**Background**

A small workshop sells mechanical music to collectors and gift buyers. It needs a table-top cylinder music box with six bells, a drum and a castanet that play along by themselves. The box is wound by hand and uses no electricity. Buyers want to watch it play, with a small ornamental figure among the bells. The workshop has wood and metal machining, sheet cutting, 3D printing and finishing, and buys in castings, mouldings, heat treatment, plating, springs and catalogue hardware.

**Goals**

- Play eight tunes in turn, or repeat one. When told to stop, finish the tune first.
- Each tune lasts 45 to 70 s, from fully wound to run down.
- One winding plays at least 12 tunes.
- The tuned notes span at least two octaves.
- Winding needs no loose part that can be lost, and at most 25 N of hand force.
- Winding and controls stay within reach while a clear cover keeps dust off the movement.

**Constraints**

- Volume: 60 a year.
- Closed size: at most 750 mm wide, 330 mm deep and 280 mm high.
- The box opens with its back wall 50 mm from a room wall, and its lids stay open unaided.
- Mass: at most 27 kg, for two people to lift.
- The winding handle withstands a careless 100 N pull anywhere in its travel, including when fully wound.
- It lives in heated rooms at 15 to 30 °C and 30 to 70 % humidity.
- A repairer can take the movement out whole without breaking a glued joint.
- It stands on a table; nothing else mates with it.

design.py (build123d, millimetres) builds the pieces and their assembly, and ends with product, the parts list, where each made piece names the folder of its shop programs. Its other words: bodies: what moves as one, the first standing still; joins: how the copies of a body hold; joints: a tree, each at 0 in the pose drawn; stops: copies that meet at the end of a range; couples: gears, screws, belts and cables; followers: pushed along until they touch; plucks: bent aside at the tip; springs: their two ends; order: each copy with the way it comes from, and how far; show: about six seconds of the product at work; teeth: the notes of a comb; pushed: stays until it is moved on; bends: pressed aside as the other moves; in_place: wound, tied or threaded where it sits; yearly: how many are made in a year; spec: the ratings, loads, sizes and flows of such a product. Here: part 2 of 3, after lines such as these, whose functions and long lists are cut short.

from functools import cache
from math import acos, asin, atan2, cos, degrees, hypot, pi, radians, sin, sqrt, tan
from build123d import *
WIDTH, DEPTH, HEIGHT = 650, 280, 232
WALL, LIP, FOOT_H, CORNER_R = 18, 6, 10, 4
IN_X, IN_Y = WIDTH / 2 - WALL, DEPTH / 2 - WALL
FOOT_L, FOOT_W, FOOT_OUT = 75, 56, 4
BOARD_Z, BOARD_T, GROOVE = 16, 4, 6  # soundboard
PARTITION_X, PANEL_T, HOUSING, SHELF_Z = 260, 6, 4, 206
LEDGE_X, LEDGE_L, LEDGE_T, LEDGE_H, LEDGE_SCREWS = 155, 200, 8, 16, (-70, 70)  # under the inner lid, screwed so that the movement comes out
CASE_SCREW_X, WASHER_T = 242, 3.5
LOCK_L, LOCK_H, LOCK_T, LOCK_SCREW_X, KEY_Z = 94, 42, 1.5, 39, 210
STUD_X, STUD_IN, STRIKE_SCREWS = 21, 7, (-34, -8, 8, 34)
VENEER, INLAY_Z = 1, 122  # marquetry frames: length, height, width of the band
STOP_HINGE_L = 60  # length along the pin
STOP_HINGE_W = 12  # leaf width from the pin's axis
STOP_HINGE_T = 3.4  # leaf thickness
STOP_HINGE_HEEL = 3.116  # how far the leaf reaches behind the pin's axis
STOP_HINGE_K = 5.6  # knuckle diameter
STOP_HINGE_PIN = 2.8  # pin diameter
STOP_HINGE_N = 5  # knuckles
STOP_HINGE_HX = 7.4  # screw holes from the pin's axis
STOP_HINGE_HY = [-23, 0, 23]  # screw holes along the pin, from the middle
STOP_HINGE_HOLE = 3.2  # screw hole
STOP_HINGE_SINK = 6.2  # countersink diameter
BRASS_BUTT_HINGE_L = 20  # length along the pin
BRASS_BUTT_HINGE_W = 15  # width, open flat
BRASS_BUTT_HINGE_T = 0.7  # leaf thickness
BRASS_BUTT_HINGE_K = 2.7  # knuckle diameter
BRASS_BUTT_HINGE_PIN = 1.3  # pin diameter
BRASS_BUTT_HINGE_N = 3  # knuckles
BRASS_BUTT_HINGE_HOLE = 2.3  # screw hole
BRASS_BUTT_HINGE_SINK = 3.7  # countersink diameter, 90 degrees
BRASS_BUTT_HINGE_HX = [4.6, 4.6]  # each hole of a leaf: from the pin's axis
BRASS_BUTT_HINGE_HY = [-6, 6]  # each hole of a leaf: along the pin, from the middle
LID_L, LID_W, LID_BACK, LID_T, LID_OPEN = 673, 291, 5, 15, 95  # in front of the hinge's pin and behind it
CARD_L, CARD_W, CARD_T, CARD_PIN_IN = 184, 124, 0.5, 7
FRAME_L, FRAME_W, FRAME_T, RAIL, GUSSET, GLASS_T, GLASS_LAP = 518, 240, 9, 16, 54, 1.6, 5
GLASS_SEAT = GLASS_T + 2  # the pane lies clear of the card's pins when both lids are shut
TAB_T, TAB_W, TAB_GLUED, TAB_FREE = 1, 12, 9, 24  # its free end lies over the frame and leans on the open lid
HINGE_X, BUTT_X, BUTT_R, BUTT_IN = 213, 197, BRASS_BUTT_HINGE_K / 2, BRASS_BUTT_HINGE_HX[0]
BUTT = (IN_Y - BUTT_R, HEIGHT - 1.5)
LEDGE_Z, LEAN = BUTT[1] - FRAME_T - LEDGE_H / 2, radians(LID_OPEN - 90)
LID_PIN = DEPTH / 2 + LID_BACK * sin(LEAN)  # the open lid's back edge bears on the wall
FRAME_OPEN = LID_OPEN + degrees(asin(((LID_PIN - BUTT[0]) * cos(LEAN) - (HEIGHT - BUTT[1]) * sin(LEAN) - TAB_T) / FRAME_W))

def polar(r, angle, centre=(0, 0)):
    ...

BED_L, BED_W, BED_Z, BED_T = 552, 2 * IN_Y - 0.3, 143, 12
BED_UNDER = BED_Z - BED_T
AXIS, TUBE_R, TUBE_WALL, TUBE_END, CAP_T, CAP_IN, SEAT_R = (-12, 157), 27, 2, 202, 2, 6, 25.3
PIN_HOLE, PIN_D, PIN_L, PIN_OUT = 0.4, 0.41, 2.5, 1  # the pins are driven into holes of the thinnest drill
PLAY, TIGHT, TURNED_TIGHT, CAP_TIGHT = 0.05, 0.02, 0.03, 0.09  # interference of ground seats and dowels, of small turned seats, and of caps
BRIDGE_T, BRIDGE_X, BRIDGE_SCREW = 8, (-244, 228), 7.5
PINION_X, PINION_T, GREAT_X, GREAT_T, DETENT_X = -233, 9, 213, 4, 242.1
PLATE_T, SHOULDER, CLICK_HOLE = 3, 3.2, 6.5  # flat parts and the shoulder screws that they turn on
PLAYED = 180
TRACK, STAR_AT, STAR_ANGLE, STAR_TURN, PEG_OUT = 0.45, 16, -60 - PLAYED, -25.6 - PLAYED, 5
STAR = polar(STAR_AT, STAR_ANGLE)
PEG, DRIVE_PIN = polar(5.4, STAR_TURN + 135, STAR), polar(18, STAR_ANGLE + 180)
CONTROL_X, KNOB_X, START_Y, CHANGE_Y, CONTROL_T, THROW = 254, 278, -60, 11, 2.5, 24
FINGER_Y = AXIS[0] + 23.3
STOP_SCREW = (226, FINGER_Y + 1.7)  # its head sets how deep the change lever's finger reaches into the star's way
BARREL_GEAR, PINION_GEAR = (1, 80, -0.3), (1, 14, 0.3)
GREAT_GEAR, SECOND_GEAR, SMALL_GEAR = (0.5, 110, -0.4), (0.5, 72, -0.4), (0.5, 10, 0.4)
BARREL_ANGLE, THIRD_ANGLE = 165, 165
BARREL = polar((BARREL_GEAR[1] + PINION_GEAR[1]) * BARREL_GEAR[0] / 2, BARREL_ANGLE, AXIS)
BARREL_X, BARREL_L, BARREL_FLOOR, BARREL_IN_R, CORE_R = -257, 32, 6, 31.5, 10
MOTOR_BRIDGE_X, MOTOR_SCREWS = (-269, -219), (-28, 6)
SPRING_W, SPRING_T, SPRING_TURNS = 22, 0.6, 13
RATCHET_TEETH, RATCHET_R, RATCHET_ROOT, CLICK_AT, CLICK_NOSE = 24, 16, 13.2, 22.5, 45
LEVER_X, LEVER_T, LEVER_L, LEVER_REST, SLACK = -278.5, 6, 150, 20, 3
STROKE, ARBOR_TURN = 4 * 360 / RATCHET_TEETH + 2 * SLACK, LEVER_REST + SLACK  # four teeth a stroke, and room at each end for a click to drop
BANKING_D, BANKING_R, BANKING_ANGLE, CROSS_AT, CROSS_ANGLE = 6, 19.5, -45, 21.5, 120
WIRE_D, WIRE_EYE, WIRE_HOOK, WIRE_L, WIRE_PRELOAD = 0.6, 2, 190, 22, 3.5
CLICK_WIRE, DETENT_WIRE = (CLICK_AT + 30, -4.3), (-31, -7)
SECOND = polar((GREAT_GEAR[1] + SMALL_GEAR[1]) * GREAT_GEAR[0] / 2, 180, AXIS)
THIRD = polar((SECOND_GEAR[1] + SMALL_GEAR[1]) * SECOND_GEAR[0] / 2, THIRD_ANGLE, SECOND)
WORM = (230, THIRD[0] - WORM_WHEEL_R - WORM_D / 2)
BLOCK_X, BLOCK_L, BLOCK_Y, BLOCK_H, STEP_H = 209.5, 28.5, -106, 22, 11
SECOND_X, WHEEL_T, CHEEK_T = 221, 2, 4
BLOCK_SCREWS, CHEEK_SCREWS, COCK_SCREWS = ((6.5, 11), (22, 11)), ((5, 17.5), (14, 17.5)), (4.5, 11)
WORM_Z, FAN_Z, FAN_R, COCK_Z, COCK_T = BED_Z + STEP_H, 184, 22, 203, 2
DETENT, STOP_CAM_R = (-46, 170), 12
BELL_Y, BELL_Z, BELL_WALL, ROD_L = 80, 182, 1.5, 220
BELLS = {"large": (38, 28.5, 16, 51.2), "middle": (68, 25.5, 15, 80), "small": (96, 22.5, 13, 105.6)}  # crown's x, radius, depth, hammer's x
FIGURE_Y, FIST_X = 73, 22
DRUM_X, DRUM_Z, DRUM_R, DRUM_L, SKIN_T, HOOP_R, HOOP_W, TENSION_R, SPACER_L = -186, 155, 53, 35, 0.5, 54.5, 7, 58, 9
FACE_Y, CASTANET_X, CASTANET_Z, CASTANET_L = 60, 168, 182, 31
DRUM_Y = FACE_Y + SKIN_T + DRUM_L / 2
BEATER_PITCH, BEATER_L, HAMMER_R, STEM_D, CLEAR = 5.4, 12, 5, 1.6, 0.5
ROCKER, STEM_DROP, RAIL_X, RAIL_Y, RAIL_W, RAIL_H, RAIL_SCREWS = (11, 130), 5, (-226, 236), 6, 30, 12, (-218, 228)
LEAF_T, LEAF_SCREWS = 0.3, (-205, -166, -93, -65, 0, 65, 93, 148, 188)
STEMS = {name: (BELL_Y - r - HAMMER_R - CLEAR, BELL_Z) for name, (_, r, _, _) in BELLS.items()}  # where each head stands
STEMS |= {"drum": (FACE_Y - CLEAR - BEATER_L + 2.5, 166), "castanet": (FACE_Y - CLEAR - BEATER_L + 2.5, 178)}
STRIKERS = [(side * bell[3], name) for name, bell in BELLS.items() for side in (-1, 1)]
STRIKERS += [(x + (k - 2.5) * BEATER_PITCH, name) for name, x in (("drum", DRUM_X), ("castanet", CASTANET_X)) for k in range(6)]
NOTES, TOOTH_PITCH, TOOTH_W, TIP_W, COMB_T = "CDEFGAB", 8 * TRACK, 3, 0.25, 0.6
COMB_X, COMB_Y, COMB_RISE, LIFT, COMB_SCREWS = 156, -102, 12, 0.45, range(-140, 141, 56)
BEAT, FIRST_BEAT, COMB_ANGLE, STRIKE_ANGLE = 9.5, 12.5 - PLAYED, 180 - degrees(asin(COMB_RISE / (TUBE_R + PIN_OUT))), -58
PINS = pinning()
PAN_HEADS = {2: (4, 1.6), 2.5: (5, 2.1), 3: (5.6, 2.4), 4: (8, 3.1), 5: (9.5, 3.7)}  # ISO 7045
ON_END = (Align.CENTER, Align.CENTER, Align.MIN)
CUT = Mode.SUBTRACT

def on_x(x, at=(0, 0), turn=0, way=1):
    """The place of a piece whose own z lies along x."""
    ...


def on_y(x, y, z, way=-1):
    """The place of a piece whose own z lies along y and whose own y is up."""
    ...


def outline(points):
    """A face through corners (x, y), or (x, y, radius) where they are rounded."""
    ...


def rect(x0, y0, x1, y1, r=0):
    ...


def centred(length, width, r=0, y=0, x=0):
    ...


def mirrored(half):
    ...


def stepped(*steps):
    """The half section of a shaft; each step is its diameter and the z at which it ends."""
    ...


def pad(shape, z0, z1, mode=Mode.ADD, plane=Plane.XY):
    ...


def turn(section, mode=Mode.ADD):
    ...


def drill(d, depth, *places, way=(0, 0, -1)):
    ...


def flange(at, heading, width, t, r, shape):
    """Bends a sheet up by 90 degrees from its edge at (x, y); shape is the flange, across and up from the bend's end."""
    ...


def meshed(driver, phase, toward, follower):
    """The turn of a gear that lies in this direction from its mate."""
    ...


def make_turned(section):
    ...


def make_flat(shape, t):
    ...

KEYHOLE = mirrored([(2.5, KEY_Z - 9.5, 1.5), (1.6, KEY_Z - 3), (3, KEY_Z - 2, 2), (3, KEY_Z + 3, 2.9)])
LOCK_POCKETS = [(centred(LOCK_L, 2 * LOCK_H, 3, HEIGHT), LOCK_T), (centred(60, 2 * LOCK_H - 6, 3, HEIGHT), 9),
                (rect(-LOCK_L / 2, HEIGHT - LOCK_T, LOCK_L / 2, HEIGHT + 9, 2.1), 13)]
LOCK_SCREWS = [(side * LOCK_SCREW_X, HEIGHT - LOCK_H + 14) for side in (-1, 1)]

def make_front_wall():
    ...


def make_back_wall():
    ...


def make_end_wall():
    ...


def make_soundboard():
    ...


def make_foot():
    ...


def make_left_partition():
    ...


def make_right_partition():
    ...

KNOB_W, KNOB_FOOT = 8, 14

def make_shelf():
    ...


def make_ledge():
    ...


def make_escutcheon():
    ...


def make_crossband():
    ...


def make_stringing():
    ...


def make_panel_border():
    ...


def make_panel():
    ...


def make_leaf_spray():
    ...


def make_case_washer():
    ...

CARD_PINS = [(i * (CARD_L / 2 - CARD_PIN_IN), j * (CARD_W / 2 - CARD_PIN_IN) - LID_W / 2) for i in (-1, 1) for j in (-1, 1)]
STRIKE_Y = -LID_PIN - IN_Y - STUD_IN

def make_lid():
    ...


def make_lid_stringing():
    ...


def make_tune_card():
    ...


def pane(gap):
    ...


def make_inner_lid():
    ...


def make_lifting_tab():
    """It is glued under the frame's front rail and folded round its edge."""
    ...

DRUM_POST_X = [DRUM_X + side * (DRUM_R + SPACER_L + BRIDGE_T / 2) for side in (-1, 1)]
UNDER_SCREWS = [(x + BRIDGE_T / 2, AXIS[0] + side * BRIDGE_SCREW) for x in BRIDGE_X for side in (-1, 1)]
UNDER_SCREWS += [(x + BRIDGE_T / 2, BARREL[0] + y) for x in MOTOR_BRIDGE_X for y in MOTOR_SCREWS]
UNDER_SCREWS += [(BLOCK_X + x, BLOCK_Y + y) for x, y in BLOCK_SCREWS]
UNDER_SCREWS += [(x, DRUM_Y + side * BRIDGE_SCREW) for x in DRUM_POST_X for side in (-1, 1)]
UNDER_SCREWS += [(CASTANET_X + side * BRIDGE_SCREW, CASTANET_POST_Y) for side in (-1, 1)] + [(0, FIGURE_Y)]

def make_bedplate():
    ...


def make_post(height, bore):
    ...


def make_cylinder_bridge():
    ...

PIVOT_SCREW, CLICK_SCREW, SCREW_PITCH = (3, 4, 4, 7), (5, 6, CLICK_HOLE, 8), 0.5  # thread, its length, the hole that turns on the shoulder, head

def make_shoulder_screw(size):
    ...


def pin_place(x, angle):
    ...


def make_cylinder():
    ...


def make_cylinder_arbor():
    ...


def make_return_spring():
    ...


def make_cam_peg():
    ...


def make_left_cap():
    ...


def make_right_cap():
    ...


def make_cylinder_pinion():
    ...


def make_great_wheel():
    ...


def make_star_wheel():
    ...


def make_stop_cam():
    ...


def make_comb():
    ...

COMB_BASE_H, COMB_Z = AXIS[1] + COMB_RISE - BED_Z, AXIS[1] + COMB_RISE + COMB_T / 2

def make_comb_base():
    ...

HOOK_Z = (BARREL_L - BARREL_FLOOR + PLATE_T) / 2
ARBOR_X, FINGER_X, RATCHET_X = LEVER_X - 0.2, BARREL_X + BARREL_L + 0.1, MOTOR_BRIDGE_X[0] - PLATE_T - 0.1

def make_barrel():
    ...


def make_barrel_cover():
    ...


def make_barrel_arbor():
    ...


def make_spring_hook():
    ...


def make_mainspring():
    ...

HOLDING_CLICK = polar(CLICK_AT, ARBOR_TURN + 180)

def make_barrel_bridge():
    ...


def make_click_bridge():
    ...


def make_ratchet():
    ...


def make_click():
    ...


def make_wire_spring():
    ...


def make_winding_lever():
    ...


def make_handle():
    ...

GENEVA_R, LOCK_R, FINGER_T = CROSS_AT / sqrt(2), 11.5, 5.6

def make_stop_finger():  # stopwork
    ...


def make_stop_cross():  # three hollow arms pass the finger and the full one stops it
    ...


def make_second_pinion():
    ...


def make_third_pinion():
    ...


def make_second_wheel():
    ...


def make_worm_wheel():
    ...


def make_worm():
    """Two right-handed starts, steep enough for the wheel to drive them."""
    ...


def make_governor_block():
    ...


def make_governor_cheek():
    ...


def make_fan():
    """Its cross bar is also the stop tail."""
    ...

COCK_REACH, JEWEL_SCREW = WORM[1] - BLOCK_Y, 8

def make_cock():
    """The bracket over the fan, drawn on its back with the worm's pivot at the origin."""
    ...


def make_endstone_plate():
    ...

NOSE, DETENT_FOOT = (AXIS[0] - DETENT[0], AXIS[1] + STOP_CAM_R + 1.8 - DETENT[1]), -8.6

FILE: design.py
def make_stop_detent():
    """A T-lever: its nose drops into the cam's notch at the air's end, and its finger rises into the fan's way."""
    u, v = NOSE
    finger, top, foot = WORM[1] - DETENT[0], FAN_Z - 2.6 - DETENT[1], BED_Z + 0.5 - DETENT[1]
    with BuildPart() as detent:
        pad([(u - 1.2, v, 0.8), (u + 1.2, v, 0.8), (u + 1.5, 7.5, 2), (2, 7.5, 8), (-8, 2.5, 6), (finger + 2, 2.5, 1.5), (finger + 2, top), (finger - 2, top), (finger - 2, -2, 2),
             (-14, -2, 2), (-12, -5), (-9.5, -5), (-8, -3.5, 1), (DETENT_FOOT + 3, -9, 3), (DETENT_FOOT, foot + 4, 3), (DETENT_FOOT, foot, 0.5), (DETENT_FOOT + 4, foot, 1),
             (4.5, -2, 4), (9, 4, 4), (u - 1.5, 4, 1)], 0, PLATE_T)
        drill(4, PLATE_T, (0, 0, PLATE_T))
    return detent.part


def control_lever(inner):
    """It turns on the bedplate; its outer end is bent up through the shelf."""
    bend, rise = KNOB_X - CONTROL_X - 1.5 * CONTROL_T, HEIGHT - 1 - BED_Z - 2 * CONTROL_T
    pad([(bend, -KNOB_FOOT / 2), (bend, KNOB_FOOT / 2), *inner], 0, CONTROL_T)
    flange((bend, 0), 0, KNOB_FOOT, CONTROL_T, CONTROL_T, mirrored([(KNOB_FOOT / 2, 0), (KNOB_FOOT / 2, 6), (KNOB_W / 2, SHELF_Z - BED_Z - 10), (KNOB_W / 2, rise - 16, 3), (2.5, rise - 12, 3), (KNOB_W / 2, rise - 8, 4), (KNOB_W / 2, rise, 3.9)]))
    drill(4, CONTROL_T, (0, 0, CONTROL_T))


def make_start_lever():
    with BuildPart() as lever:
        control_lever([(0, KNOB_FOOT / 2, 6), (-7, 3, 3), (-14.5, 3, 2.9), (-14.5, -3, 2.9), (-7, -3, 3), (0, -KNOB_FOOT / 2, 6)])
    return lever.part


def make_change_lever():
    x, y, heel = GREAT_X - 0.5 - CONTROL_X, FINGER_Y - CHANGE_Y, STOP_SCREW[1] + PAN_HEADS[3][0] / 2 + 0.02 - CHANGE_Y
    finger = [(*polar(hypot(u, v), degrees(atan2(v, u)) - THROW / 2), r) for u, v, r in [(-18, y + 11, 10), (x - 3.5, y + 11, 3), (x - 3.5, y, 0), (x, y, 0), (x, heel, 1.5), (-22, heel, 8)]]
    with BuildPart() as lever:
        control_lever([(0, KNOB_FOOT / 2, 6), *finger, (-9, 0, 6), (-3, -KNOB_FOOT / 2, 5)])
    return lever.part


# ---------------------------------------------------------------- percussion
ROCKER_T, HAMMER_FLAT, SOLDER_D = 4, 4.7, STEM_D + PLAY
ROD_Y, ROD_DEPTH, NOTCH_W, NOTCH_DEPTH = ROCKER[0] - RAIL_Y, 1.95, ROCKER_T + 0.2, 8


def make_striker_rail():
    with BuildPart() as rail:
        pad(rect(RAIL_X[0], 0, RAIL_X[1], RAIL_W), -RAIL_H, 0)
        pad(rect(RAIL_X[0] + 3, ROD_Y - 1, RAIL_X[1] - 3, ROD_Y + 1, 1), -ROD_DEPTH, 0, CUT)
        for x, _ in STRIKERS:
            pad(centred(NOTCH_W, 3 * RAIL_W, 0, 0, x), -NOTCH_DEPTH, 0, CUT)
        drill(4.5, RAIL_H, *[(x, RAIL_W / 2, 0) for x in RAIL_SCREWS])
        drill(2.5, 7, *[(x, RAIL_W - 3.5, 0) for x in LEAF_SCREWS])
    return rail.part


def make_pivot_rod():
    return make_turned(stepped((1.9, RAIL_X[1] - RAIL_X[0] - 8)))


@cache
def make_rocker():
    tip = polar(TUBE_R + 0.35, STRIKE_ANGLE - 1, (AXIS[0] - ROCKER[0], AXIS[1] - ROCKER[1]))  # undercut, so that it snaps off the pin
    with BuildPart() as rocker:
        pad([(*tip, 0.2), (tip[0] + 0.2, tip[1] - 1.2, 0.5), (-2, -3, 3), (3, -4, 3), (6, -7, 1), (14, -7), (14, -3, 1), (8, -2.5, 2), (6.4, 1.3, 0.5), (3.4, 1.3, 1.6), (1.5, 3, 2.5)], 0, ROCKER_T)
        drill(2, ROCKER_T, (0, 0, ROCKER_T))
        drill(SOLDER_D, 6, (14, -STEM_DROP, ROCKER_T / 2), way=(-1, 0, 0))
    return rocker.part


def make_striker_comb():  # one spring tooth for each striker
    root, tip = RAIL_W - 7, ROD_Y + 4.7
    ends = LEAF_SCREWS[0] - 4, LEAF_SCREWS[-1] + 4
    teeth = [(x + u, y) for x in sorted(x for x, _ in STRIKERS) for u, y in ((-1.3, root), (-1.3, tip), (1.3, tip), (1.3, root))]
    with BuildPart() as comb:
        pad([(ends[0], RAIL_W), (ends[0], root), *teeth, (ends[1], root), (ends[1], RAIL_W)], 0, LEAF_T)
        drill(2.9, LEAF_T, *[(x, RAIL_W - 3.5, LEAF_T) for x in LEAF_SCREWS])
    return comb.part


STEM_START, STEM_BEND = (ROCKER[0] + 8, ROCKER[1] - STEM_DROP), 4


def stem_legs(name):
    y, z = STEMS[name]
    return y - STEM_START[0], z - STEM_START[1] + (0 if name in BELLS else 1.75)


@cache
def make_stem(name):
    back, up = stem_legs(name)
    with BuildPart() as stem:
        with BuildLine() as path:
            FilletPolyline((0, 0), (back, 0), (back, up), radius=STEM_BEND)
        with BuildSketch(Plane.YZ):
            Circle(STEM_D / 2)
        sweep(path=path.line)
    return stem.part


BEATER = [(0, 0), (1.75, 0, 0.8), (1.75, BEATER_L, 1.5), (0, BEATER_L)]
BELL_NUT, FELT_T = [(2, 0), (4.5, 0, 1.5), (4.5, 6, 1.5), (2, 6)], 2


@cache
def make_hammer():
    with BuildPart() as ball:
        Sphere(HAMMER_R)
        Box(12, 12, 2 * HAMMER_FLAT, mode=Mode.INTERSECT)
        drill(SOLDER_D, HAMMER_FLAT, (0, 0, 0))
    return ball.part


@cache
def make_beater():
    with BuildPart() as head:
        turn(BEATER)
        drill(SOLDER_D, 4, (0, 2, 2.5), way=(0, -1, 0))
    return head.part


def bell_section(name):
    _, r, depth, _ = BELLS[name]
    w = BELL_WALL
    return [(2.1, 0), (7, 0), (r, 3, depth - 5), (r, depth), (r - w, depth), (r - w, 3 + w, depth - 5 - w), (7, w + 0.5), (2.1, w + 0.5)]


def make_bell(name):
    return make_turned(bell_section(name))


def make_bell_nut():
    return make_turned(BELL_NUT)


def make_felt_washer():
    return make_turned(rect(2, 0, 6, FELT_T))


ROD_AT = BELL_Y - FIGURE_Y, BELL_Z - BED_Z


def figure_casting():
    """A gymnast who squats under the bells' rod, with a ball on his head."""
    rod_y, rod_z = ROD_AT
    trunk = [((0, 0, 16), 7), ((0, 0, 21), 5.6), ((0, 0, 27), 6.8), ((0, 0, 34), 2.8), ((0, 0, 41), 5.8), ((0, 0, 47), 3), ((0, 0, 51), 1.8), ((0, 0, 55), 4.2)]
    arm = [((6, 0, 29.5), 3.9), ((21, 0, 29), 3), ((FIST_X - 2.6, 0, rod_z - 2), 2.3)]
    leg = [((4.5, 0, 15), 5.2), ((16, 0, 11), 4.8), ((9, 0, 4), 3.2)]
    with BuildPart() as figure:
        Cylinder(6, 14, align=ON_END)
        for chain in trunk, arm, leg, *[[((-x, y, z), r) for (x, y, z), r in limb] for limb in (arm, leg)]:
            for at, r in chain:
                with Locations(at):
                    Sphere(r, rotation=(90, 0, 0))
            for (a, ra), (b, rb) in zip(chain, chain[1:]):
                add(Solid.make_cone(0.9 * ra, 0.9 * rb, (Vector(b) - Vector(a)).length, Plane(a, (0, 1, 0), Vector(b) - Vector(a))))
        for x in -FIST_X, FIST_X - 5.2:
            pad(rect(-3.6, rod_z - 4, rod_y + 4, rod_z + 4, 3.5), x, x + 5.2, plane=Plane.YZ)
    return figure.part


def make_figure():
    with BuildPart() as figure:
        add(figure_casting())
        drill(4.2, 2 * FIST_X, (FIST_X, *ROD_AT), way=(-1, 0, 0))
        drill(4, 10, (0, 0, 0), way=(0, 0, 1))
    return figure.part


HOOP = [(DRUM_R - 1, 0), (HOOP_R, 0, 0.5), (HOOP_R, HOOP_W), (DRUM_R + 0.1, HOOP_W), (DRUM_R + 0.1, 1), (DRUM_R - 1, 1)]
DRUM_SPACER = [(2, -2), (3 - PLAY / 2, -2), (3 - PLAY / 2, 0), (4, 0), (4, SPACER_L), (2, SPACER_L)]
CASTANET = [(0, CASTANET_L), (38, CASTANET_L, 1.5), (38, CASTANET_L - 3.5, 1.5), (27, CASTANET_L - 3.5, 1.5), (27, CASTANET_L - 7, 1.5), (38, 17, 6), (33, 3.5, 14), (20, 0), (19, 0), (19, 2), (16, 2), (16, 16), (0, 16)]


def make_drum_shell():
    with BuildPart() as shell:
        turn(rect(DRUM_R - 2, -DRUM_L / 2, DRUM_R, DRUM_L / 2))
        drill(6, 2 * DRUM_R, (DRUM_R, 0, 0), way=(-1, 0, 0))
    return shell.part


def make_drum_hoop():
    return make_turned(HOOP)

def make_drum_spacer():
    return make_turned(DRUM_SPACER)


def make_drum_skin():
    return make_turned(stepped((2 * DRUM_R, SKIN_T)))


@cache
def make_lug(hole):
    with BuildPart() as lug:
        pad([(DRUM_R, -3), (TENSION_R + 3.2, -3, 1.5), (TENSION_R + 3.2, 3, 1.5), (DRUM_R, 3)], 0, HOOP_W)
        drill(2 * HOOP_R, HOOP_W, (0, 0, HOOP_W))
        drill(hole, HOOP_W, (TENSION_R, 0, HOOP_W))
    return lug.part


def make_castanet():
    with BuildPart() as bowl:
        turn(CASTANET)
        drill(2.8, 12.5, (0, 0, CASTANET_L))
    return bowl.part


def make_castanet_face():
    return make_turned(stepped((38 - 2 * PLAY, 2)))


def make_drum_post():
    return make_post(DRUM_Z - BED_Z, 4.5)


def make_castanet_post():
    with BuildPart() as post:
        add(make_post(CASTANET_Z - BED_Z, 4.5))
        with Locations((0, 0, BRIDGE_T)):
            CounterSinkHole(2.25, 4, counter_sink_angle=90)
    return post.part

# ---------------------------------------------------------------- bought parts
def make_screw(d, length):
    r, h = PAN_HEADS[d][0] / 2, PAN_HEADS[d][1]
    with BuildPart() as screw:
        turn([(0, -length), (d / 2, -length), (d / 2, 0), (r, 0), (r, h, 0.55 * h), (0, h)])
        pad(outline(centred(r, d / 5)) + outline(centred(d / 5, r)), h / 2, h, CUT)
    return screw.part


@cache
def make_sunk_screw(d, length, head, point):
    with BuildPart() as screw:
        turn([(0, -length), (0.1 if point else d / 2, -length), *[(d / 2, 1.2 * d - length)] * point, (d / 2, (d - head) / 2), (head / 2, 0), (0, 0)])
        pad(centred(head + 1, d / 4.5), -d / 4, 0, CUT)
    return screw.part


def make_lock():
    with BuildPart() as lock:
        for shape, depth in LOCK_POCKETS:
            pad(shape, 0, depth)
        pad(rect(-LOCK_L, HEIGHT, LOCK_L, 2 * HEIGHT), 0, WALL, CUT)
        pad(KEYHOLE, 2, WALL, CUT)
        drill(5, 9, *[(side * STUD_X, HEIGHT, STUD_IN - 0.8) for side in (-1, 1)], way=(0, -1, 0))
        with Locations(*[Location((*p, 0), (180, 0, 0)) for p in LOCK_SCREWS]):
            CounterSinkHole(1.35, 2.5, LOCK_T, 90)
    return lock.part


def make_strike():
    with BuildPart() as strike:
        pad(centred(LOCK_L, 10, 2.1), -LOCK_T, 0)
        with Locations(*[(side * STUD_X, 0.8) for side in (-1, 1)]):
            Cone(2, 1.4, 7, align=ON_END)
        with Locations(*[(x, 0) for x in STRIKE_SCREWS]):
            CounterSinkHole(1.1, 2, counter_sink_angle=90)
    return strike.part


def stop_hinge_helper(own):
    """The box's leaf, with its own knuckles; the rest of the pin's line is cut free for the other leaf's."""
    pitch = STOP_HINGE_L / STOP_HINGE_N
    with BuildPart() as leaf:
        with BuildSketch(Plane.XZ):
            Polygon((-STOP_HINGE_W, 0), (STOP_HINGE_HEEL, 0), (0, STOP_HINGE_T), (-STOP_HINGE_W, STOP_HINGE_T), align=None)  # the slope behind the pin is the stop
        extrude(amount=STOP_HINGE_L / 2, both=True)
        fillet(leaf.edges().filter_by(Axis.Z).group_by(Axis.X)[0], 1)
        for k in range(STOP_HINGE_N):
            with Locations(Location((0, (k + 0.5) * pitch - STOP_HINGE_L / 2, STOP_HINGE_T), (90, 0, 0))):
                if k % 2 == own:
                    Cylinder(STOP_HINGE_K / 2, pitch - 0.1)
                else:
                    Cylinder(STOP_HINGE_K / 2 + 0.1, pitch, mode=Mode.SUBTRACT)
        with Locations(*[(-STOP_HINGE_HX, y, STOP_HINGE_T) for y in STOP_HINGE_HY]):
            CounterSinkHole(STOP_HINGE_HOLE / 2, STOP_HINGE_SINK / 2, counter_sink_angle=90)
    return leaf.part


def make_stop_hinge_box_leaf():
    with BuildPart() as leaf:
        add(stop_hinge_helper(0))
        with Locations(Location((0, 0, STOP_HINGE_T), (90, 0, 0))):
            Cylinder(STOP_HINGE_PIN / 2, STOP_HINGE_L)  # the pin, fixed in this leaf
    return leaf.part


def make_stop_hinge_lid_leaf():
    with BuildPart() as leaf:
        # the same leaf, mirrored in the plane where the two stops meet
        mirror(stop_hinge_helper(1), about=Plane((0, 0, STOP_HINGE_T), z_dir=(STOP_HINGE_T, 0, STOP_HINGE_HEEL)))
        with Locations(Location((0, 0, STOP_HINGE_T), (90, 0, 0))):
            Cylinder(STOP_HINGE_PIN / 2 + 0.03, STOP_HINGE_L, mode=Mode.SUBTRACT)
    return leaf.part


def brass_butt_hinge_helper(side, knuckles):
    pitch = BRASS_BUTT_HINGE_L / BRASS_BUTT_HINGE_N
    leaf_w = BRASS_BUTT_HINGE_W / 2 - BRASS_BUTT_HINGE_K / 2 - 0.2
    with BuildPart() as leaf:
        with Locations((side * (BRASS_BUTT_HINGE_W - leaf_w) / 2, 0, BRASS_BUTT_HINGE_T / 2)):
            Box(leaf_w, BRASS_BUTT_HINGE_L, BRASS_BUTT_HINGE_T)
        fillet(leaf.edges().filter_by(Axis.Z).group_by(Axis.X)[-1 if side > 0 else 0], BRASS_BUTT_HINGE_T / 2)
        for k in knuckles:
            y = -BRASS_BUTT_HINGE_L / 2 + (k + 0.5) * pitch
            wide = pitch - 0.15 * (0 < k < BRASS_BUTT_HINGE_N - 1)  # play between the knuckles
            with Locations((side * (BRASS_BUTT_HINGE_K / 4 + 0.1), y, BRASS_BUTT_HINGE_T / 2)):
                Box(BRASS_BUTT_HINGE_K / 2 + 0.2, wide, BRASS_BUTT_HINGE_T)
            with Locations(Location((0, y, BRASS_BUTT_HINGE_K / 2), (90, 0, 0))):
                Cylinder(BRASS_BUTT_HINGE_K / 2, wide)
        with Locations(*[(side * x, y, BRASS_BUTT_HINGE_T) for x, y in zip(BRASS_BUTT_HINGE_HX, BRASS_BUTT_HINGE_HY)]):
            CounterSinkHole(BRASS_BUTT_HINGE_HOLE / 2, BRASS_BUTT_HINGE_SINK / 2, counter_sink_angle=90)
    return leaf.part


def make_brass_butt_hinge_fixed_leaf():
    with BuildPart() as leaf:
        add(brass_butt_hinge_helper(-1, range(0, BRASS_BUTT_HINGE_N, 2)))
        with Locations(Location((0, -BRASS_BUTT_HINGE_L / 2, BRASS_BUTT_HINGE_K / 2), (90, 0, 0)), Location((0, BRASS_BUTT_HINGE_L / 2, BRASS_BUTT_HINGE_K / 2), (90, 0, 0))):
            Cylinder(BRASS_BUTT_HINGE_PIN / 2 + 0.12, 0.8, mode=Mode.SUBTRACT)
        with Locations(Location((0, 0, BRASS_BUTT_HINGE_K / 2), (90, 0, 0))):
            Cylinder(BRASS_BUTT_HINGE_PIN / 2, BRASS_BUTT_HINGE_L)  # the pin, pressed tight in this leaf
    return leaf.part


def make_brass_butt_hinge_moving_leaf():
    with BuildPart() as leaf:
        add(brass_butt_hinge_helper(1, range(1, BRASS_BUTT_HINGE_N, 2)))
        with Locations(Location((0, 0, BRASS_BUTT_HINGE_K / 2), (90, 0, 0))):
            Cylinder(BRASS_BUTT_HINGE_PIN / 2 + 0.03, BRASS_BUTT_HINGE_L, mode=Mode.SUBTRACT)
    return leaf.part


FLIP = Rot(180, 0, 0)
CLICK_FACES = [on_x(LEVER_X + LEVER_T, BARREL, LEVER_REST), on_x(MOTOR_BRIDGE_X[0], BARREL, ARBOR_TURN + 180)]
CLICK_LIFT = 1.4  # the driving click rests on a tooth's back
DETENT_FACE = on_x(BLOCK_X + BLOCK_L + CHEEK_T, DETENT)
WIRE_SEATS = [CLICK_FACES[0] * Pos(*CLICK_WIRE), CLICK_FACES[1] * Pos(*CLICK_WIRE) * FLIP, DETENT_FACE * Pos(*DETENT_WIRE)]
WIRES = [seat * Pos(0, 0, WIRE_D / 2) * turned for seat, turned in zip(WIRE_SEATS, (Rot(), FLIP, Rot(0, 180, 0)))]

if __name__ == "__main__":
    sides, half_turn = (-1, 1), Rot(0, 0, 180)
    front, back = on_y(0, -IN_Y, 0), on_y(0, IN_Y, 0, 1)
    face = front * Pos(0, 0, WALL - VENEER)
    lid_pin, butt_pin = Pos(0, LID_PIN, HEIGHT), Pos(0, *BUTT)
    lid, frame = lid_pin * Rot(-LID_OPEN, 0, 0), butt_pin * Rot(-FRAME_OPEN, 0, 0)
    lid_hinges = [lid_pin * Pos(side * HINGE_X, 0, -STOP_HINGE_T) * Rot(0, 0, 90) for side in sides]
    butts = [Plane((side * BUTT_X, BUTT_R, 0), (0, 0, 1), (0, -1, 0)).location for side in sides]
    case_screws = [wall_at * Pos(side * CASE_SCREW_X, BED_Z - BED_T / 2, WALL) for wall_at in (front, back) for side in sides]
    ratchet = on_x(RATCHET_X, BARREL, ARBOR_TURN)
    lever = on_x(LEVER_X, BARREL, LEVER_REST)
    barrel = on_x(BARREL_X, BARREL, ARBOR_TURN)
    arbor = on_x(ARBOR_X, BARREL, ARBOR_TURN)
    cross = barrel * Pos(*polar(CROSS_AT, CROSS_ANGLE), BARREL_L)
    star = on_x(GREAT_X, polar(STAR_AT, STAR_ANGLE, AXIS), STAR_TURN, -1)
    controls = [Pos(CONTROL_X, y, BED_Z) * Rot(0, 0, a) for y, a in ((START_Y, -THROW / 2), (CHANGE_Y, THROW / 2))]
    cock = Pos(*WORM, COCK_Z + COCK_T) * Rot(0, 0, -90)
    bell_rod = [on_x(0, (BELL_Y, BELL_Z), way=side) for side in sides]
    crowns = [bell[0] for bell in BELLS.values()]
    inside = [x + BELL_WALL + 0.5 for x in crowns]
    nuts = [FIST_X + 2, crowns[0] - 6, crowns[1] - 8, crowns[2] - 8, *inside, inside[2] + 6]
    felts = [FIST_X, FIST_X + 8, *[x - d for x in crowns[1:] for d in (10, 2)]]
    drum = on_y(DRUM_X, DRUM_Y, DRUM_Z)
    hoops = [drum * turned * Pos(0, 0, -DRUM_L / 2 - SKIN_T - 1) for turned in (FLIP, Rot())]
    clamps = [Rot(0, 0, 45 + 90 * k) for k in range(4)]
    trunnions = [on_x(DRUM_X, (DRUM_Y, DRUM_Z), way=side) for side in sides]
    castanet = on_y(CASTANET_X, FACE_Y, CASTANET_Z, 1)
    stem_at = lambda kind: [on_x(x, STEM_START) for x, name in STRIKERS if name == kind]
    screw, pin = {size: make_screw(*size) for size in ((2, 4), (2.5, 5), (3, 5), (3, 6), (3, 8), (3, 10), (3, 35), (4, 6), (4, 16), (4, 20), (5, 35))}, make_turned([(r, -z) for r, z in stepped((PIN_D, PIN_L))])
    wood = {size: make_sunk_screw(*size, 2 * size[0], True) for size in ((2, 8), (2, 10), (2.5, 10), (2.5, 16), (3, 12), (3, 16), (4, 20))}
    dowel = lambda d, length: make_turned(stepped((d, length)))
    ledges = [on_y(side * LEDGE_X, -IN_Y, LEDGE_Z, 1) for side in sides]
    hooks = barrel * on_x(BARREL_IN_R + 2.95, (0, HOOK_Z), way=-1), barrel * on_x(CORE_R - 3, (0, HOOK_Z))

    assembly = Compound(children=[
        front * make_front_wall(),  # Front wall-1
        back * make_back_wall(),  # Back wall-1
        *[on_x(side * IN_X, turn=90 - 90 * side, way=side) * make_end_wall() for side in sides],  # End wall
        Pos(0, 0, BOARD_Z) * make_soundboard(),  # Soundboard-1
        *[Pos(i * (WIDTH / 2 + FOOT_OUT - FOOT_L / 2), j * (DEPTH / 2 + FOOT_OUT - FOOT_W / 2)) * make_foot() for i in sides for j in sides],  # Foot
        on_x(-PARTITION_X - PANEL_T) * make_left_partition(),  # Left partition-1
        on_x(PARTITION_X) * make_right_partition(),  # Right partition-1
        Pos(0, 0, SHELF_Z) * make_shelf(),  # Shelf-1
        *[place * make_ledge() for place in ledges],  # Ledge
        *[place * Pos(x, 0, LEDGE_T) * wood[2.5, 16] for place in ledges for x in LEDGE_SCREWS],  # Ledge screw
        face * make_crossband(),  # Crossband-1
        face * make_stringing(),  # Stringing-1
        face * make_panel_border(),  # Panel border-1
        face * make_panel(),  # Panel-1
        face * make_leaf_spray(),  # Leaf spray-1
        front * Pos(0, 0, WALL) * make_escutcheon(),  # Escutcheon-1
        front * make_lock(),  # Lock-1
        *[front * Pos(*p) * FLIP * wood[2.5, 10] for p in LOCK_SCREWS],  # Lock screw
        *[place * make_case_washer() for place in case_screws],  # Case washer
        *[place * Pos(0, 0, WASHER_T) * make_sunk_screw(5, 30, 9.5, False) for place in case_screws],  # Case screw
        lid * make_lid(),  # Lid-1
        lid * make_lid_stringing(),  # Lid stringing-1
        lid * Pos(0, 0, -CARD_T) * make_tune_card(),  # Tune card-1
        *[lid * Pos(*p, -CARD_T) * FLIP * make_turned([(0, -8), (0.6, -6), (0.6, 0), (3, 0), (2.4, 2, 2), (0, 2)]) for p in CARD_PINS],  # Card pin
        lid * Pos(0, STRIKE_Y) * Rot(0, 180, 0) * make_strike(),  # Strike plate-1
        *[lid * Pos(x, STRIKE_Y) * FLIP * wood[2, 10] for x in STRIKE_SCREWS],  # Strike screw
        *[place * make_stop_hinge_box_leaf() for place in lid_hinges],  # Lid hinge box leaf
        *[place * make_stop_hinge_lid_leaf() for place in lid_hinges],  # Lid hinge lid leaf
        *[lid_pin * Pos(side * HINGE_X + x, -STOP_HINGE_HX) * wood[3, 16] for side in sides for x in STOP_HINGE_HY],  # Box leaf screw
        *[lid * Pos(side * HINGE_X + x, -STOP_HINGE_HX) * FLIP * wood[3, 12] for side in sides for x in STOP_HINGE_HY],  # Lid leaf screw
        frame * make_inner_lid(),  # Inner lid-1
        frame * Pos(0, 0, -GLASS_SEAT) * make_flat(pane(1), GLASS_T),  # Glass-1
        frame * Plane((0, -FRAME_W - 2 * TAB_T, -FRAME_T / 2), (0, 0, 1), (0, 1, 0)).location * make_lifting_tab(),  # Lifting tab-1
        *[butt_pin * place * make_brass_butt_hinge_fixed_leaf() for place in butts],  # Inner hinge box leaf
        *[frame * FLIP * place * make_brass_butt_hinge_moving_leaf() for place in butts],  # Inner hinge lid leaf
        *[leaf * on_y(side * BUTT_X + x, BUTT_R - BRASS_BUTT_HINGE_T - 0.15, -BUTT_IN) * wood[2, 8] for leaf in (butt_pin, frame * half_turn) for side in sides for x in BRASS_BUTT_HINGE_HY],  # Inner hinge screw
        Pos(0, 0, BED_UNDER) * make_bedplate(),  # Bedplate-1
        *[Pos(*p, BED_UNDER) * FLIP * screw[4, 20] for p in UNDER_SCREWS],  # Bed screw
        *[on_x(x, AXIS) * make_cylinder_bridge() for x in BRIDGE_X],  # Cylinder bridge
        on_x(BRIDGE_X[0], AXIS) * make_cylinder_arbor(),  # Cylinder arbor-1
        on_x(PINION_X, AXIS, meshed(BARREL_GEAR, ARBOR_TURN, BARREL_ANGLE + 180, PINION_GEAR)) * make_cylinder_pinion(),  # Cylinder pinion-1
        on_x(PINION_X + PINION_T, AXIS) * make_return_spring(),  # Return spring-1
        on_x(0, AXIS) * make_cylinder(),  # Cylinder-1
        *[Pos(0, *AXIS) * pin_place(*p) * pin for p in PINS],  # Pin
        on_x(0, AXIS) * make_turned(rect(21, CAP_IN + 1 - TUBE_END, TUBE_R - TUBE_WALL, TUBE_END - CAP_IN - 1)),  # Cement-1
        on_x(-TUBE_END, AXIS, way=-1) * make_left_cap(),  # Left cap-1
        on_x(TUBE_END, AXIS) * make_right_cap(),  # Right cap-1

        on_x(TUBE_END - CAP_IN, AXIS) * Pos(*PEG) * make_cam_peg(),  # Cam peg-1
        on_x(GREAT_X, AXIS) * make_great_wheel(),  # Great wheel-1
        on_x(GREAT_X + GREAT_T - 20, AXIS) * Pos(*DRIVE_PIN) * dowel(3, 20),  # Drive pin-1
        star * make_star_wheel(),  # Star wheel-1
        on_x(DETENT_X, AXIS, -PLAYED) * make_stop_cam(),  # Stop cam-1
        *[place * make_shoulder_screw(PIVOT_SCREW) for place in (star, DETENT_FACE, *controls)],  # Pivot screw
        *[place * make_shoulder_screw(CLICK_SCREW) for place in (CLICK_FACES[0] * Pos(CLICK_AT, 0), CLICK_FACES[1] * Pos(CLICK_AT, 0) * FLIP, cross)],  # Click screw
        Pos(0, 0, BED_Z) * make_comb_base(),  # Comb base-1
        Pos(0, 0, BED_Z + COMB_BASE_H) * make_comb(),  # Comb-1

        *[Pos(x, COMB_Y + 9, BED_Z + COMB_BASE_H + COMB_T) * make_turned(rect(2.65, 0, 5, 1)) for x in COMB_SCREWS],  # Comb washer
        *[Pos(x, COMB_Y + 9, BED_Z + COMB_BASE_H + COMB_T + 1) * screw[5, 35] for x in COMB_SCREWS],  # Comb screw
        on_x(MOTOR_BRIDGE_X[0], BARREL) * make_click_bridge(),  # Click bridge-1
        on_x(MOTOR_BRIDGE_X[1], BARREL) * make_barrel_bridge(),  # Barrel bridge-1
        on_x(MOTOR_BRIDGE_X[0] + BRIDGE_T, polar(BANKING_R, BANKING_ANGLE, BARREL), way=-1) * dowel(BANKING_D, 18),  # Banking pin-1
        barrel * make_barrel(),  # Barrel-1
        barrel * make_barrel_cover(),  # Barrel cover-1
        *[place * make_spring_hook() for place in hooks],  # Spring hook
        barrel * Pos(0, 0, HOOK_Z) * FLIP * make_mainspring(),  # Mainspring-1
        arbor * make_barrel_arbor(),  # Barrel arbor-1
        on_x(FINGER_X + FINGER_T + 0.1, BARREL, ARBOR_TURN, -1) * make_stop_finger(),  # Stop finger-1
        cross * Pos(0, 0, 0.1) * Rot(0, 0, CROSS_ANGLE) * make_stop_cross(),  # Stop cross-1
        ratchet * make_ratchet(),  # Ratchet-1
        *[place * Pos(CLICK_AT, 0, z) * Rot(0, 0, -lift) * make_click() for place, z, lift in zip(CLICK_FACES, (0.1, -0.1 - PLATE_T), (CLICK_LIFT, 0))],  # Click
        *[place * make_wire_spring() for place in WIRES],  # Wire spring
        *[place * Pos(0, 0, WIRE_D) * screw[3, 5] for place in WIRE_SEATS],  # Spring screw
        lever * make_winding_lever(),  # Winding lever-1
        arbor * FLIP * make_turned(rect(2.15, 0, 6, 1)),  # Lever washer-1
        arbor * FLIP * Pos(0, 0, 1) * screw[4, 6],  # Lever screw-1
        lever * Pos(LEVER_L, 0) * FLIP * make_handle(),  # Handle-1
        lever * Pos(LEVER_L, 0, LEVER_T) * screw[3, 10],  # Handle screw-1
        Pos(BLOCK_X, BLOCK_Y, BED_Z) * make_governor_block(),  # Governor block-1
        *[on_x(x, (BLOCK_Y, BED_Z)) * make_governor_cheek() for x in (BLOCK_X - CHEEK_T, BLOCK_X + BLOCK_L)],  # Governor cheek
        *[on_x(BLOCK_X + BLOCK_L / 2 + side * (BLOCK_L / 2 + CHEEK_T), (BLOCK_Y + y, BED_Z + z), way=side) * screw[3, 8] for side in sides for y, z in CHEEK_SCREWS],  # Cheek screw
        on_x(BLOCK_X - PLATE_T, SECOND, meshed(GREAT_GEAR, 0, 180, SMALL_GEAR)) * make_second_pinion(),  # Second pinion-1
        on_x(SECOND_X, SECOND) * make_second_wheel(),  # Second wheel-1
        on_x(BLOCK_X - PLATE_T, THIRD, meshed(SECOND_GEAR, 0, THIRD_ANGLE, SMALL_GEAR)) * make_third_pinion(),  # Third pinion-1
        on_x(WORM[0] - WHEEL_T / 2, THIRD) * make_worm_wheel(),  # Worm wheel-1
        Pos(*WORM, WORM_Z) * Rot(0, 0, 90) * make_worm(),  # Worm-1
        Pos(*WORM, FAN_Z) * Rot(0, 0, 90) * make_fan(),  # Fan-1
        cock * FLIP * make_cock(),  # Cock-1
        *[on_y(WORM[0], BLOCK_Y - COCK_T, BED_Z + z) * screw[3, 6] for z in COCK_SCREWS],  # Cock screw
        cock * make_endstone_plate(),  # Endstone plate-1
        cock * make_turned(stepped((4, 1.5))),  # Endstone-1
        cock * Pos(JEWEL_SCREW, 0, COCK_T) * screw[2, 4],  # Endstone screw-1
        DETENT_FACE * Pos(0, 0, 0.1) * make_stop_detent(),  # Stop detent-1
        controls[0] * make_start_lever(),  # Start lever-1
        controls[1] * make_change_lever(),  # Change lever-1
        Pos(*STOP_SCREW, BED_Z) * screw[3, 6],  # Stop screw-1
        *[place * Pos(0, 0, CONTROL_T + 0.1) * make_turned(rect(2.15, 0, 4.5, 0.5)) for place in controls],  # Friction washer
        Pos(0, RAIL_Y, BED_UNDER) * make_striker_rail(),  # Striker rail-1
        *[Pos(x, RAIL_Y + RAIL_W / 2, BED_UNDER - RAIL_H) * FLIP * screw[4, 20] for x in RAIL_SCREWS],  # Rail screw
        on_x(RAIL_X[0] + 4, ROCKER) * make_pivot_rod(),  # Pivot rod-1
        Pos(0, RAIL_Y, BED_UNDER) * make_striker_comb(),  # Striker comb-1
        *[Pos(x, RAIL_Y + RAIL_W - 3.5, BED_UNDER + LEAF_T) * screw[2.5, 5] for x in LEAF_SCREWS],  # Striker comb screw
        *[on_x(x - ROCKER_T / 2, ROCKER) * make_rocker() for x, _ in STRIKERS],  # Rocker
        *[place * make_stem("large") for place in stem_at("large")],  # Large bell stem
        *[place * make_stem("middle") for place in stem_at("middle")],  # Middle bell stem
        *[place * make_stem("small") for place in stem_at("small")],  # Small bell stem
        *[place * make_stem("drum") for place in stem_at("drum")],  # Drum stem
        *[place * make_stem("castanet") for place in stem_at("castanet")],  # Castanet stem
        *[Pos(x, *STEMS[name]) * make_hammer() for x, name in STRIKERS if name in BELLS],  # Hammer
        *[on_y(x, STEMS[name][0] - 2.5, STEMS[name][1], 1) * make_beater() for x, name in STRIKERS if name not in BELLS],  # Beater
        Pos(0, FIGURE_Y, BED_Z) * make_figure(),  # Figure-1
        bell_rod[1] * Pos(0, 0, ROD_L / 2) * make_turned(rect(0, -ROD_L, 2, 0)),  # Bell rod-1
        *[end * Pos(0, 0, crowns[0]) * make_bell("large") for end in bell_rod],  # Large bell
        *[end * Pos(0, 0, crowns[1]) * make_bell("middle") for end in bell_rod],  # Middle bell
        *[end * Pos(0, 0, crowns[2]) * make_bell("small") for end in bell_rod],  # Small bell
        *[end * Pos(0, 0, x) * make_bell_nut() for end in bell_rod for x in nuts],  # Bell nut
        *[end * Pos(0, 0, x) * make_felt_washer() for end in bell_rod for x in felts],  # Felt washer
        drum * make_drum_shell(),  # Drum shell-1
        *[hoop * Pos(0, 0, 1) * make_drum_skin() for hoop in hoops],  # Drum skin
        *[hoop * make_drum_hoop() for hoop in hoops],  # Drum hoop
        *[hoops[0] * clamp * make_lug(3) for clamp in clamps],  # Front lug
        *[hoops[1] * clamp * make_lug(3.4) for clamp in clamps],  # Back lug
        *[hoops[1] * clamp * Pos(TENSION_R, 0) * FLIP * screw[3, 35] for clamp in clamps],  # Tension screw
        *[end * Pos(0, 0, DRUM_R) * make_drum_spacer() for end in trunnions],  # Drum spacer
        *[on_x(x - BRIDGE_T / 2, (DRUM_Y, DRUM_Z)) * make_drum_post() for x in DRUM_POST_X],  # Drum post
        *[end * Pos(0, 0, DRUM_R + SPACER_L + BRIDGE_T) * screw[4, 16] for end in trunnions],  # Drum screw
        castanet * make_castanet(),  # Castanet-1
        castanet * make_castanet_face(),  # Castanet face-1
        castanet * Pos(0, 0, CASTANET_L) * make_castanet_post(),  # Castanet post-1
        castanet * Pos(0, 0, CASTANET_L + BRIDGE_T) * wood[4, 20],  # Castanet screw-1
    ])


def copies(name, count, first=1):
    return [f"{name}-{k}" for k in range(first, first + count)]


def made(material, finish, *names, **more):
    return {name: {"folder": name.lower().replace(" ", "_"), "material": material, "finish": finish, **THREADS.get(name, {}), **more} for name in names}


def bought(what, material, finish, *names, **more):
    return {name: {"bought": what, "material": material, "finish": finish, **more} for name in names}


def put(way, travel, *names):
    return {"put": list(names), "from": way, "travel": travel}


def group(name, first, *steps):
    return {"group": name, "steps": [{"put": [first]}, *steps]}


def hinge(name, at, axis=(1, 0, 0), on="case", **more):
    return {"name": name, "type": "hinge", "on": on, "moves": name, "at": at, "axis": axis, **more}


def bell_row(side):
    """What goes onto one end of the bells' rod, from the figure outward."""
    felt, nut = copies("Felt washer", 6, 6 * side + 1), copies("Bell nut", 8, 8 * side + 1)
    large, middle, small = (f"{name.title()} bell-{side + 1}" for name in BELLS)
    return [felt[0], nut[0], felt[1], nut[1], large, nut[4], felt[2], nut[2], felt[3], middle, nut[5], felt[4], nut[3], felt[5], small, nut[6], nut[7]]


def threads(screw, start, end, *places, male=False):
    return {"threads": [{"male": male, "d": screw[0], "pitch": SCREW_PITCH, "from": (*p, start), "to": (*p, end)} for p in places]}


def point(place, *at):
    return tuple((place * Pos(*at)).position)


UP, DOWN, LEFT, RIGHT, FRONT, BACK = (0, 0, 1), (0, 0, -1), (-1, 0, 0), (1, 0, 0), (0, -1, 0), (0, 1, 0)
INTO_LID = (0, *polar(1, -90 - LID_OPEN))
FRAME_EDGE, FRAME_FRONT = [(0, *polar(way, -FRAME_OPEN)) for way in (1, -1)]
PIN_NAMES = copies("Pin", len(PINS))
STEM_NAMES = [*[n for name in BELLS for n in copies(f"{name.title()} bell stem", 2)], *copies("Drum stem", 6), *copies("Castanet stem", 6)]
STRIKER_SETS = list(zip(copies("Rocker", 18), STEM_NAMES, copies("Hammer", 6) + copies("Beater", 12)))
ROWS = bell_row(0), bell_row(1)
INLAYS = "Crossband-1", "Stringing-1", "Panel border-1", "Panel-1", "Leaf spray-1"
THREADS = {**{name: threads(size, -1, -size[1], (0, 0), male=True) for name, size in (("Pivot screw", PIVOT_SCREW), ("Click screw", CLICK_SCREW))},
           "Great wheel": threads(PIVOT_SCREW, 0, GREAT_T, STAR), "Governor cheek": threads(PIVOT_SCREW, 0, CHEEK_T, (DETENT[0] - BLOCK_Y, DETENT[1] - BED_Z)),
           "Bedplate": threads(PIVOT_SCREW, 0, BED_T, (CONTROL_X, START_Y), (CONTROL_X, CHANGE_Y)), "Winding lever": threads(CLICK_SCREW, 0, LEVER_T, (CLICK_AT, 0)),
           "Click bridge": threads(CLICK_SCREW, 0, BRIDGE_T, HOLDING_CLICK), "Barrel": threads(CLICK_SCREW, BARREL_L - BARREL_FLOOR, BARREL_L, polar(CROSS_AT, CROSS_ANGLE))}

product = {
    "name": "Cylinder music box with bells, drum and castanet",
    "yearly": 60,
    "pieces": {
        **made("plywood", "rosewood", "Front wall", "End wall"),
        **made("plywood", "black paint", "Back wall", "Lid", "Inner lid", "Left partition", "Right partition", "Shelf"),
        **made("plywood", "spruce", "Soundboard"),
        **made("plywood", "maple", "Stringing", "Lid stringing", "Panel border", "Leaf spray"),  # the inlays are veneers
        **made("plywood", "cherry", "Crossband"),
        **made("plywood", "black paint", "Panel"),
        **made("beech", "black paint", "Foot", "Ledge", "Castanet"),
        **made("oak", "oak", "Castanet face"),
        **made("card", "#f0dcae card", "Tune card"),
        **made("leather", "#ecdcb4 leather", "Drum skin"),
        **made("leather", "#1c1c1c leather", "Lifting tab"),
        **made("felt", "#b01020 felt", "Felt washer"),
        **made("nickel silver", "nickel", "Escutcheon"),
        **made("cast iron", "black paint", "Bedplate"),
        **made("brass C360", "nickel", "Case washer"),
        **made("brass CC754S", "gold", "Figure"),
        **made("phosphor bronze", "nickel", "Large bell", "Middle bell", "Small bell"),
        **made("brass C360", "brass", "Cylinder bridge", "Cylinder", "Left cap", "Right cap", "Great wheel", "Stop cam", "Comb base", "Click bridge", "Barrel bridge",
               "Barrel", "Barrel cover", "Handle", "Governor block", "Second wheel", "Worm wheel", "Striker rail", "Hammer", "Beater", "Bell nut", "Drum shell", "Drum hoop",
               "Front lug", "Back lug", "Drum spacer", "Drum post", "Castanet post"),
        **made("brass C260", "brass", "Governor cheek", "Fan", "Cock", "Endstone plate", "Start lever", "Change lever", "Large bell stem", "Middle bell stem", "Small bell stem", "Drum stem", "Castanet stem"),
        **made("steel C45", "steel", "Cylinder arbor", "Cylinder pinion", "Pivot screw", "Winding lever", "Second pinion", "Third pinion", "Worm", "Stop detent", "Pivot rod", "Rocker", "Spring hook"),
        **made("alloy steel 42CrMo4", "steel", "Barrel arbor", "Click screw"),
        **made("tool steel O1", "steel", "Star wheel", "Ratchet", "Click", "Stop finger", "Stop cross", "Cam peg"),
        **made("spring steel", "steel", "Comb", "Return spring"),
        **made("spring steel", "steel", "Striker comb", "Wire spring", flexible=True),
        **bought(f"hardened steel wire pin {PIN_D} x {PIN_L}", "spring steel", "steel", "Pin"),
        **bought("shellac resin for cementing cylinders", "resin", "brown plastic", "Cement"),
        **bought(f"hole-end clock mainspring {SPRING_W} x {SPRING_T}", "spring steel", "blackened steel", "Mainspring", flexible=True),
        **bought("garnet endstone 4 x 1.5", "glass", "#801020 plastic", "Endstone"),
        **bought(f"float glass {GLASS_T} mm, cut to size", "glass", "clear", "Glass"),
        **bought("half-mortise box lock 94", "brass", "brass", "Lock"),
        **bought("two-stud box strike plate 94 x 10", "brass", "brass", "Strike plate"),
        **bought("brass nail 1.2 x 8, domed head 6", "brass", "brass", "Card pin"),
        **bought("stop hinge 60, brass, stops at 95 degrees", "brass", "brass", "Lid hinge box leaf", "Lid hinge lid leaf"),
        **bought("brass butt hinge 20 x 15 x 0.7, 2 screws a leaf, 0.6 kg a pair", "brass", "brass", "Inner hinge box leaf", "Inner hinge lid leaf"),
        **bought("slotted countersunk screw ISO 2009 M5 x 30", "steel", "steel", "Case screw", threads=[{"male": True, "d": 5, "pitch": 0.8, "from": [0, 0, -3], "to": [0, 0, -30]}]),
        **bought("large washer 4.3 x 12 x 1", "steel", "steel", "Lever washer"),
        **{name: {"bought": size} for name, size in {
            "Lock screw": "WOOD 2.5x10", "Strike screw": "WOOD 2x10", "Box leaf screw": "WOOD 3x16", "Lid leaf screw": "WOOD 3x12", "Inner hinge screw": "WOOD 2x8",
            "Ledge screw": "WOOD 2.5x16", "Castanet screw": "WOOD 4x20", "Bed screw": "ISO7045 M4x20", "Rail screw": "ISO7045 M4x20", "Drum screw": "ISO7045 M4x16", "Comb screw": "ISO7045 M5x35",
            "Spring screw": "ISO7045 M3x5", "Lever screw": "ISO7045 M4x6", "Handle screw": "ISO7045 M3x10", "Cheek screw": "ISO7045 M3x8", "Cock screw": "ISO7045 M3x6",
            "Endstone screw": "ISO7045 M2x4", "Striker comb screw": "ISO7045 M2.5x5", "Tension screw": "ISO7045 M3x35", "Comb washer": "ISO7089 M5",
            "Friction washer": "DIN137 M4", "Bell rod": "ROD M4x220", "Drive pin": "ISO2338 3x20", "Banking pin": "ISO2338 6x18", "Stop screw": "ISO7045 M3x6"}.items()}},

    "bodies": {
        "case": ["Front wall-1"],
        "lid": ["Lid-1", "Lid stringing-1", "Tune card-1", "Strike plate-1", *copies("Card pin", 4), *copies("Strike screw", 4), *copies("Lid hinge lid leaf", 2), *copies("Lid leaf screw", 6)],
        "inner lid": ["Inner lid-1", "Glass-1", "Lifting tab-1", *copies("Inner hinge lid leaf", 2), *copies("Inner hinge screw", 4, 5)],
        "winding": ["Winding lever-1", "Handle-1", "Handle screw-1", "Click screw-1", "Wire spring-1", "Spring screw-1"],
        "ratchet": ["Barrel arbor-1", "Spring hook-2", "Ratchet-1", "Stop finger-1", "Lever washer-1", "Lever screw-1"],
        "driving click": ["Click-1"], "holding click": ["Click-2"],
        "barrel": ["Barrel-1", "Barrel cover-1", "Spring hook-1", "Mainspring-1", "Click screw-3"],  # the spring's inner end goes round with the arbor's hook
        "cross": ["Stop cross-1"],
        "cylinder": ["Cylinder arbor-1", "Cylinder pinion-1", "Return spring-1", "Great wheel-1", "Drive pin-1", "Pivot screw-1", "Stop cam-1"],
        "shift": ["Cylinder-1", "Left cap-1", "Right cap-1", "Cam peg-1", "Cement-1", *PIN_NAMES],
        "star": ["Star wheel-1"],
        "second": ["Second pinion-1", "Second wheel-1"], "third": ["Third pinion-1", "Worm wheel-1"], "fan": ["Worm-1", "Fan-1"],
        "detent": ["Stop detent-1"], "start": ["Start lever-1"], "change": ["Change lever-1"],
        **{f"striker {k + 1}": list(names) for k, names in enumerate(STRIKER_SETS)}},
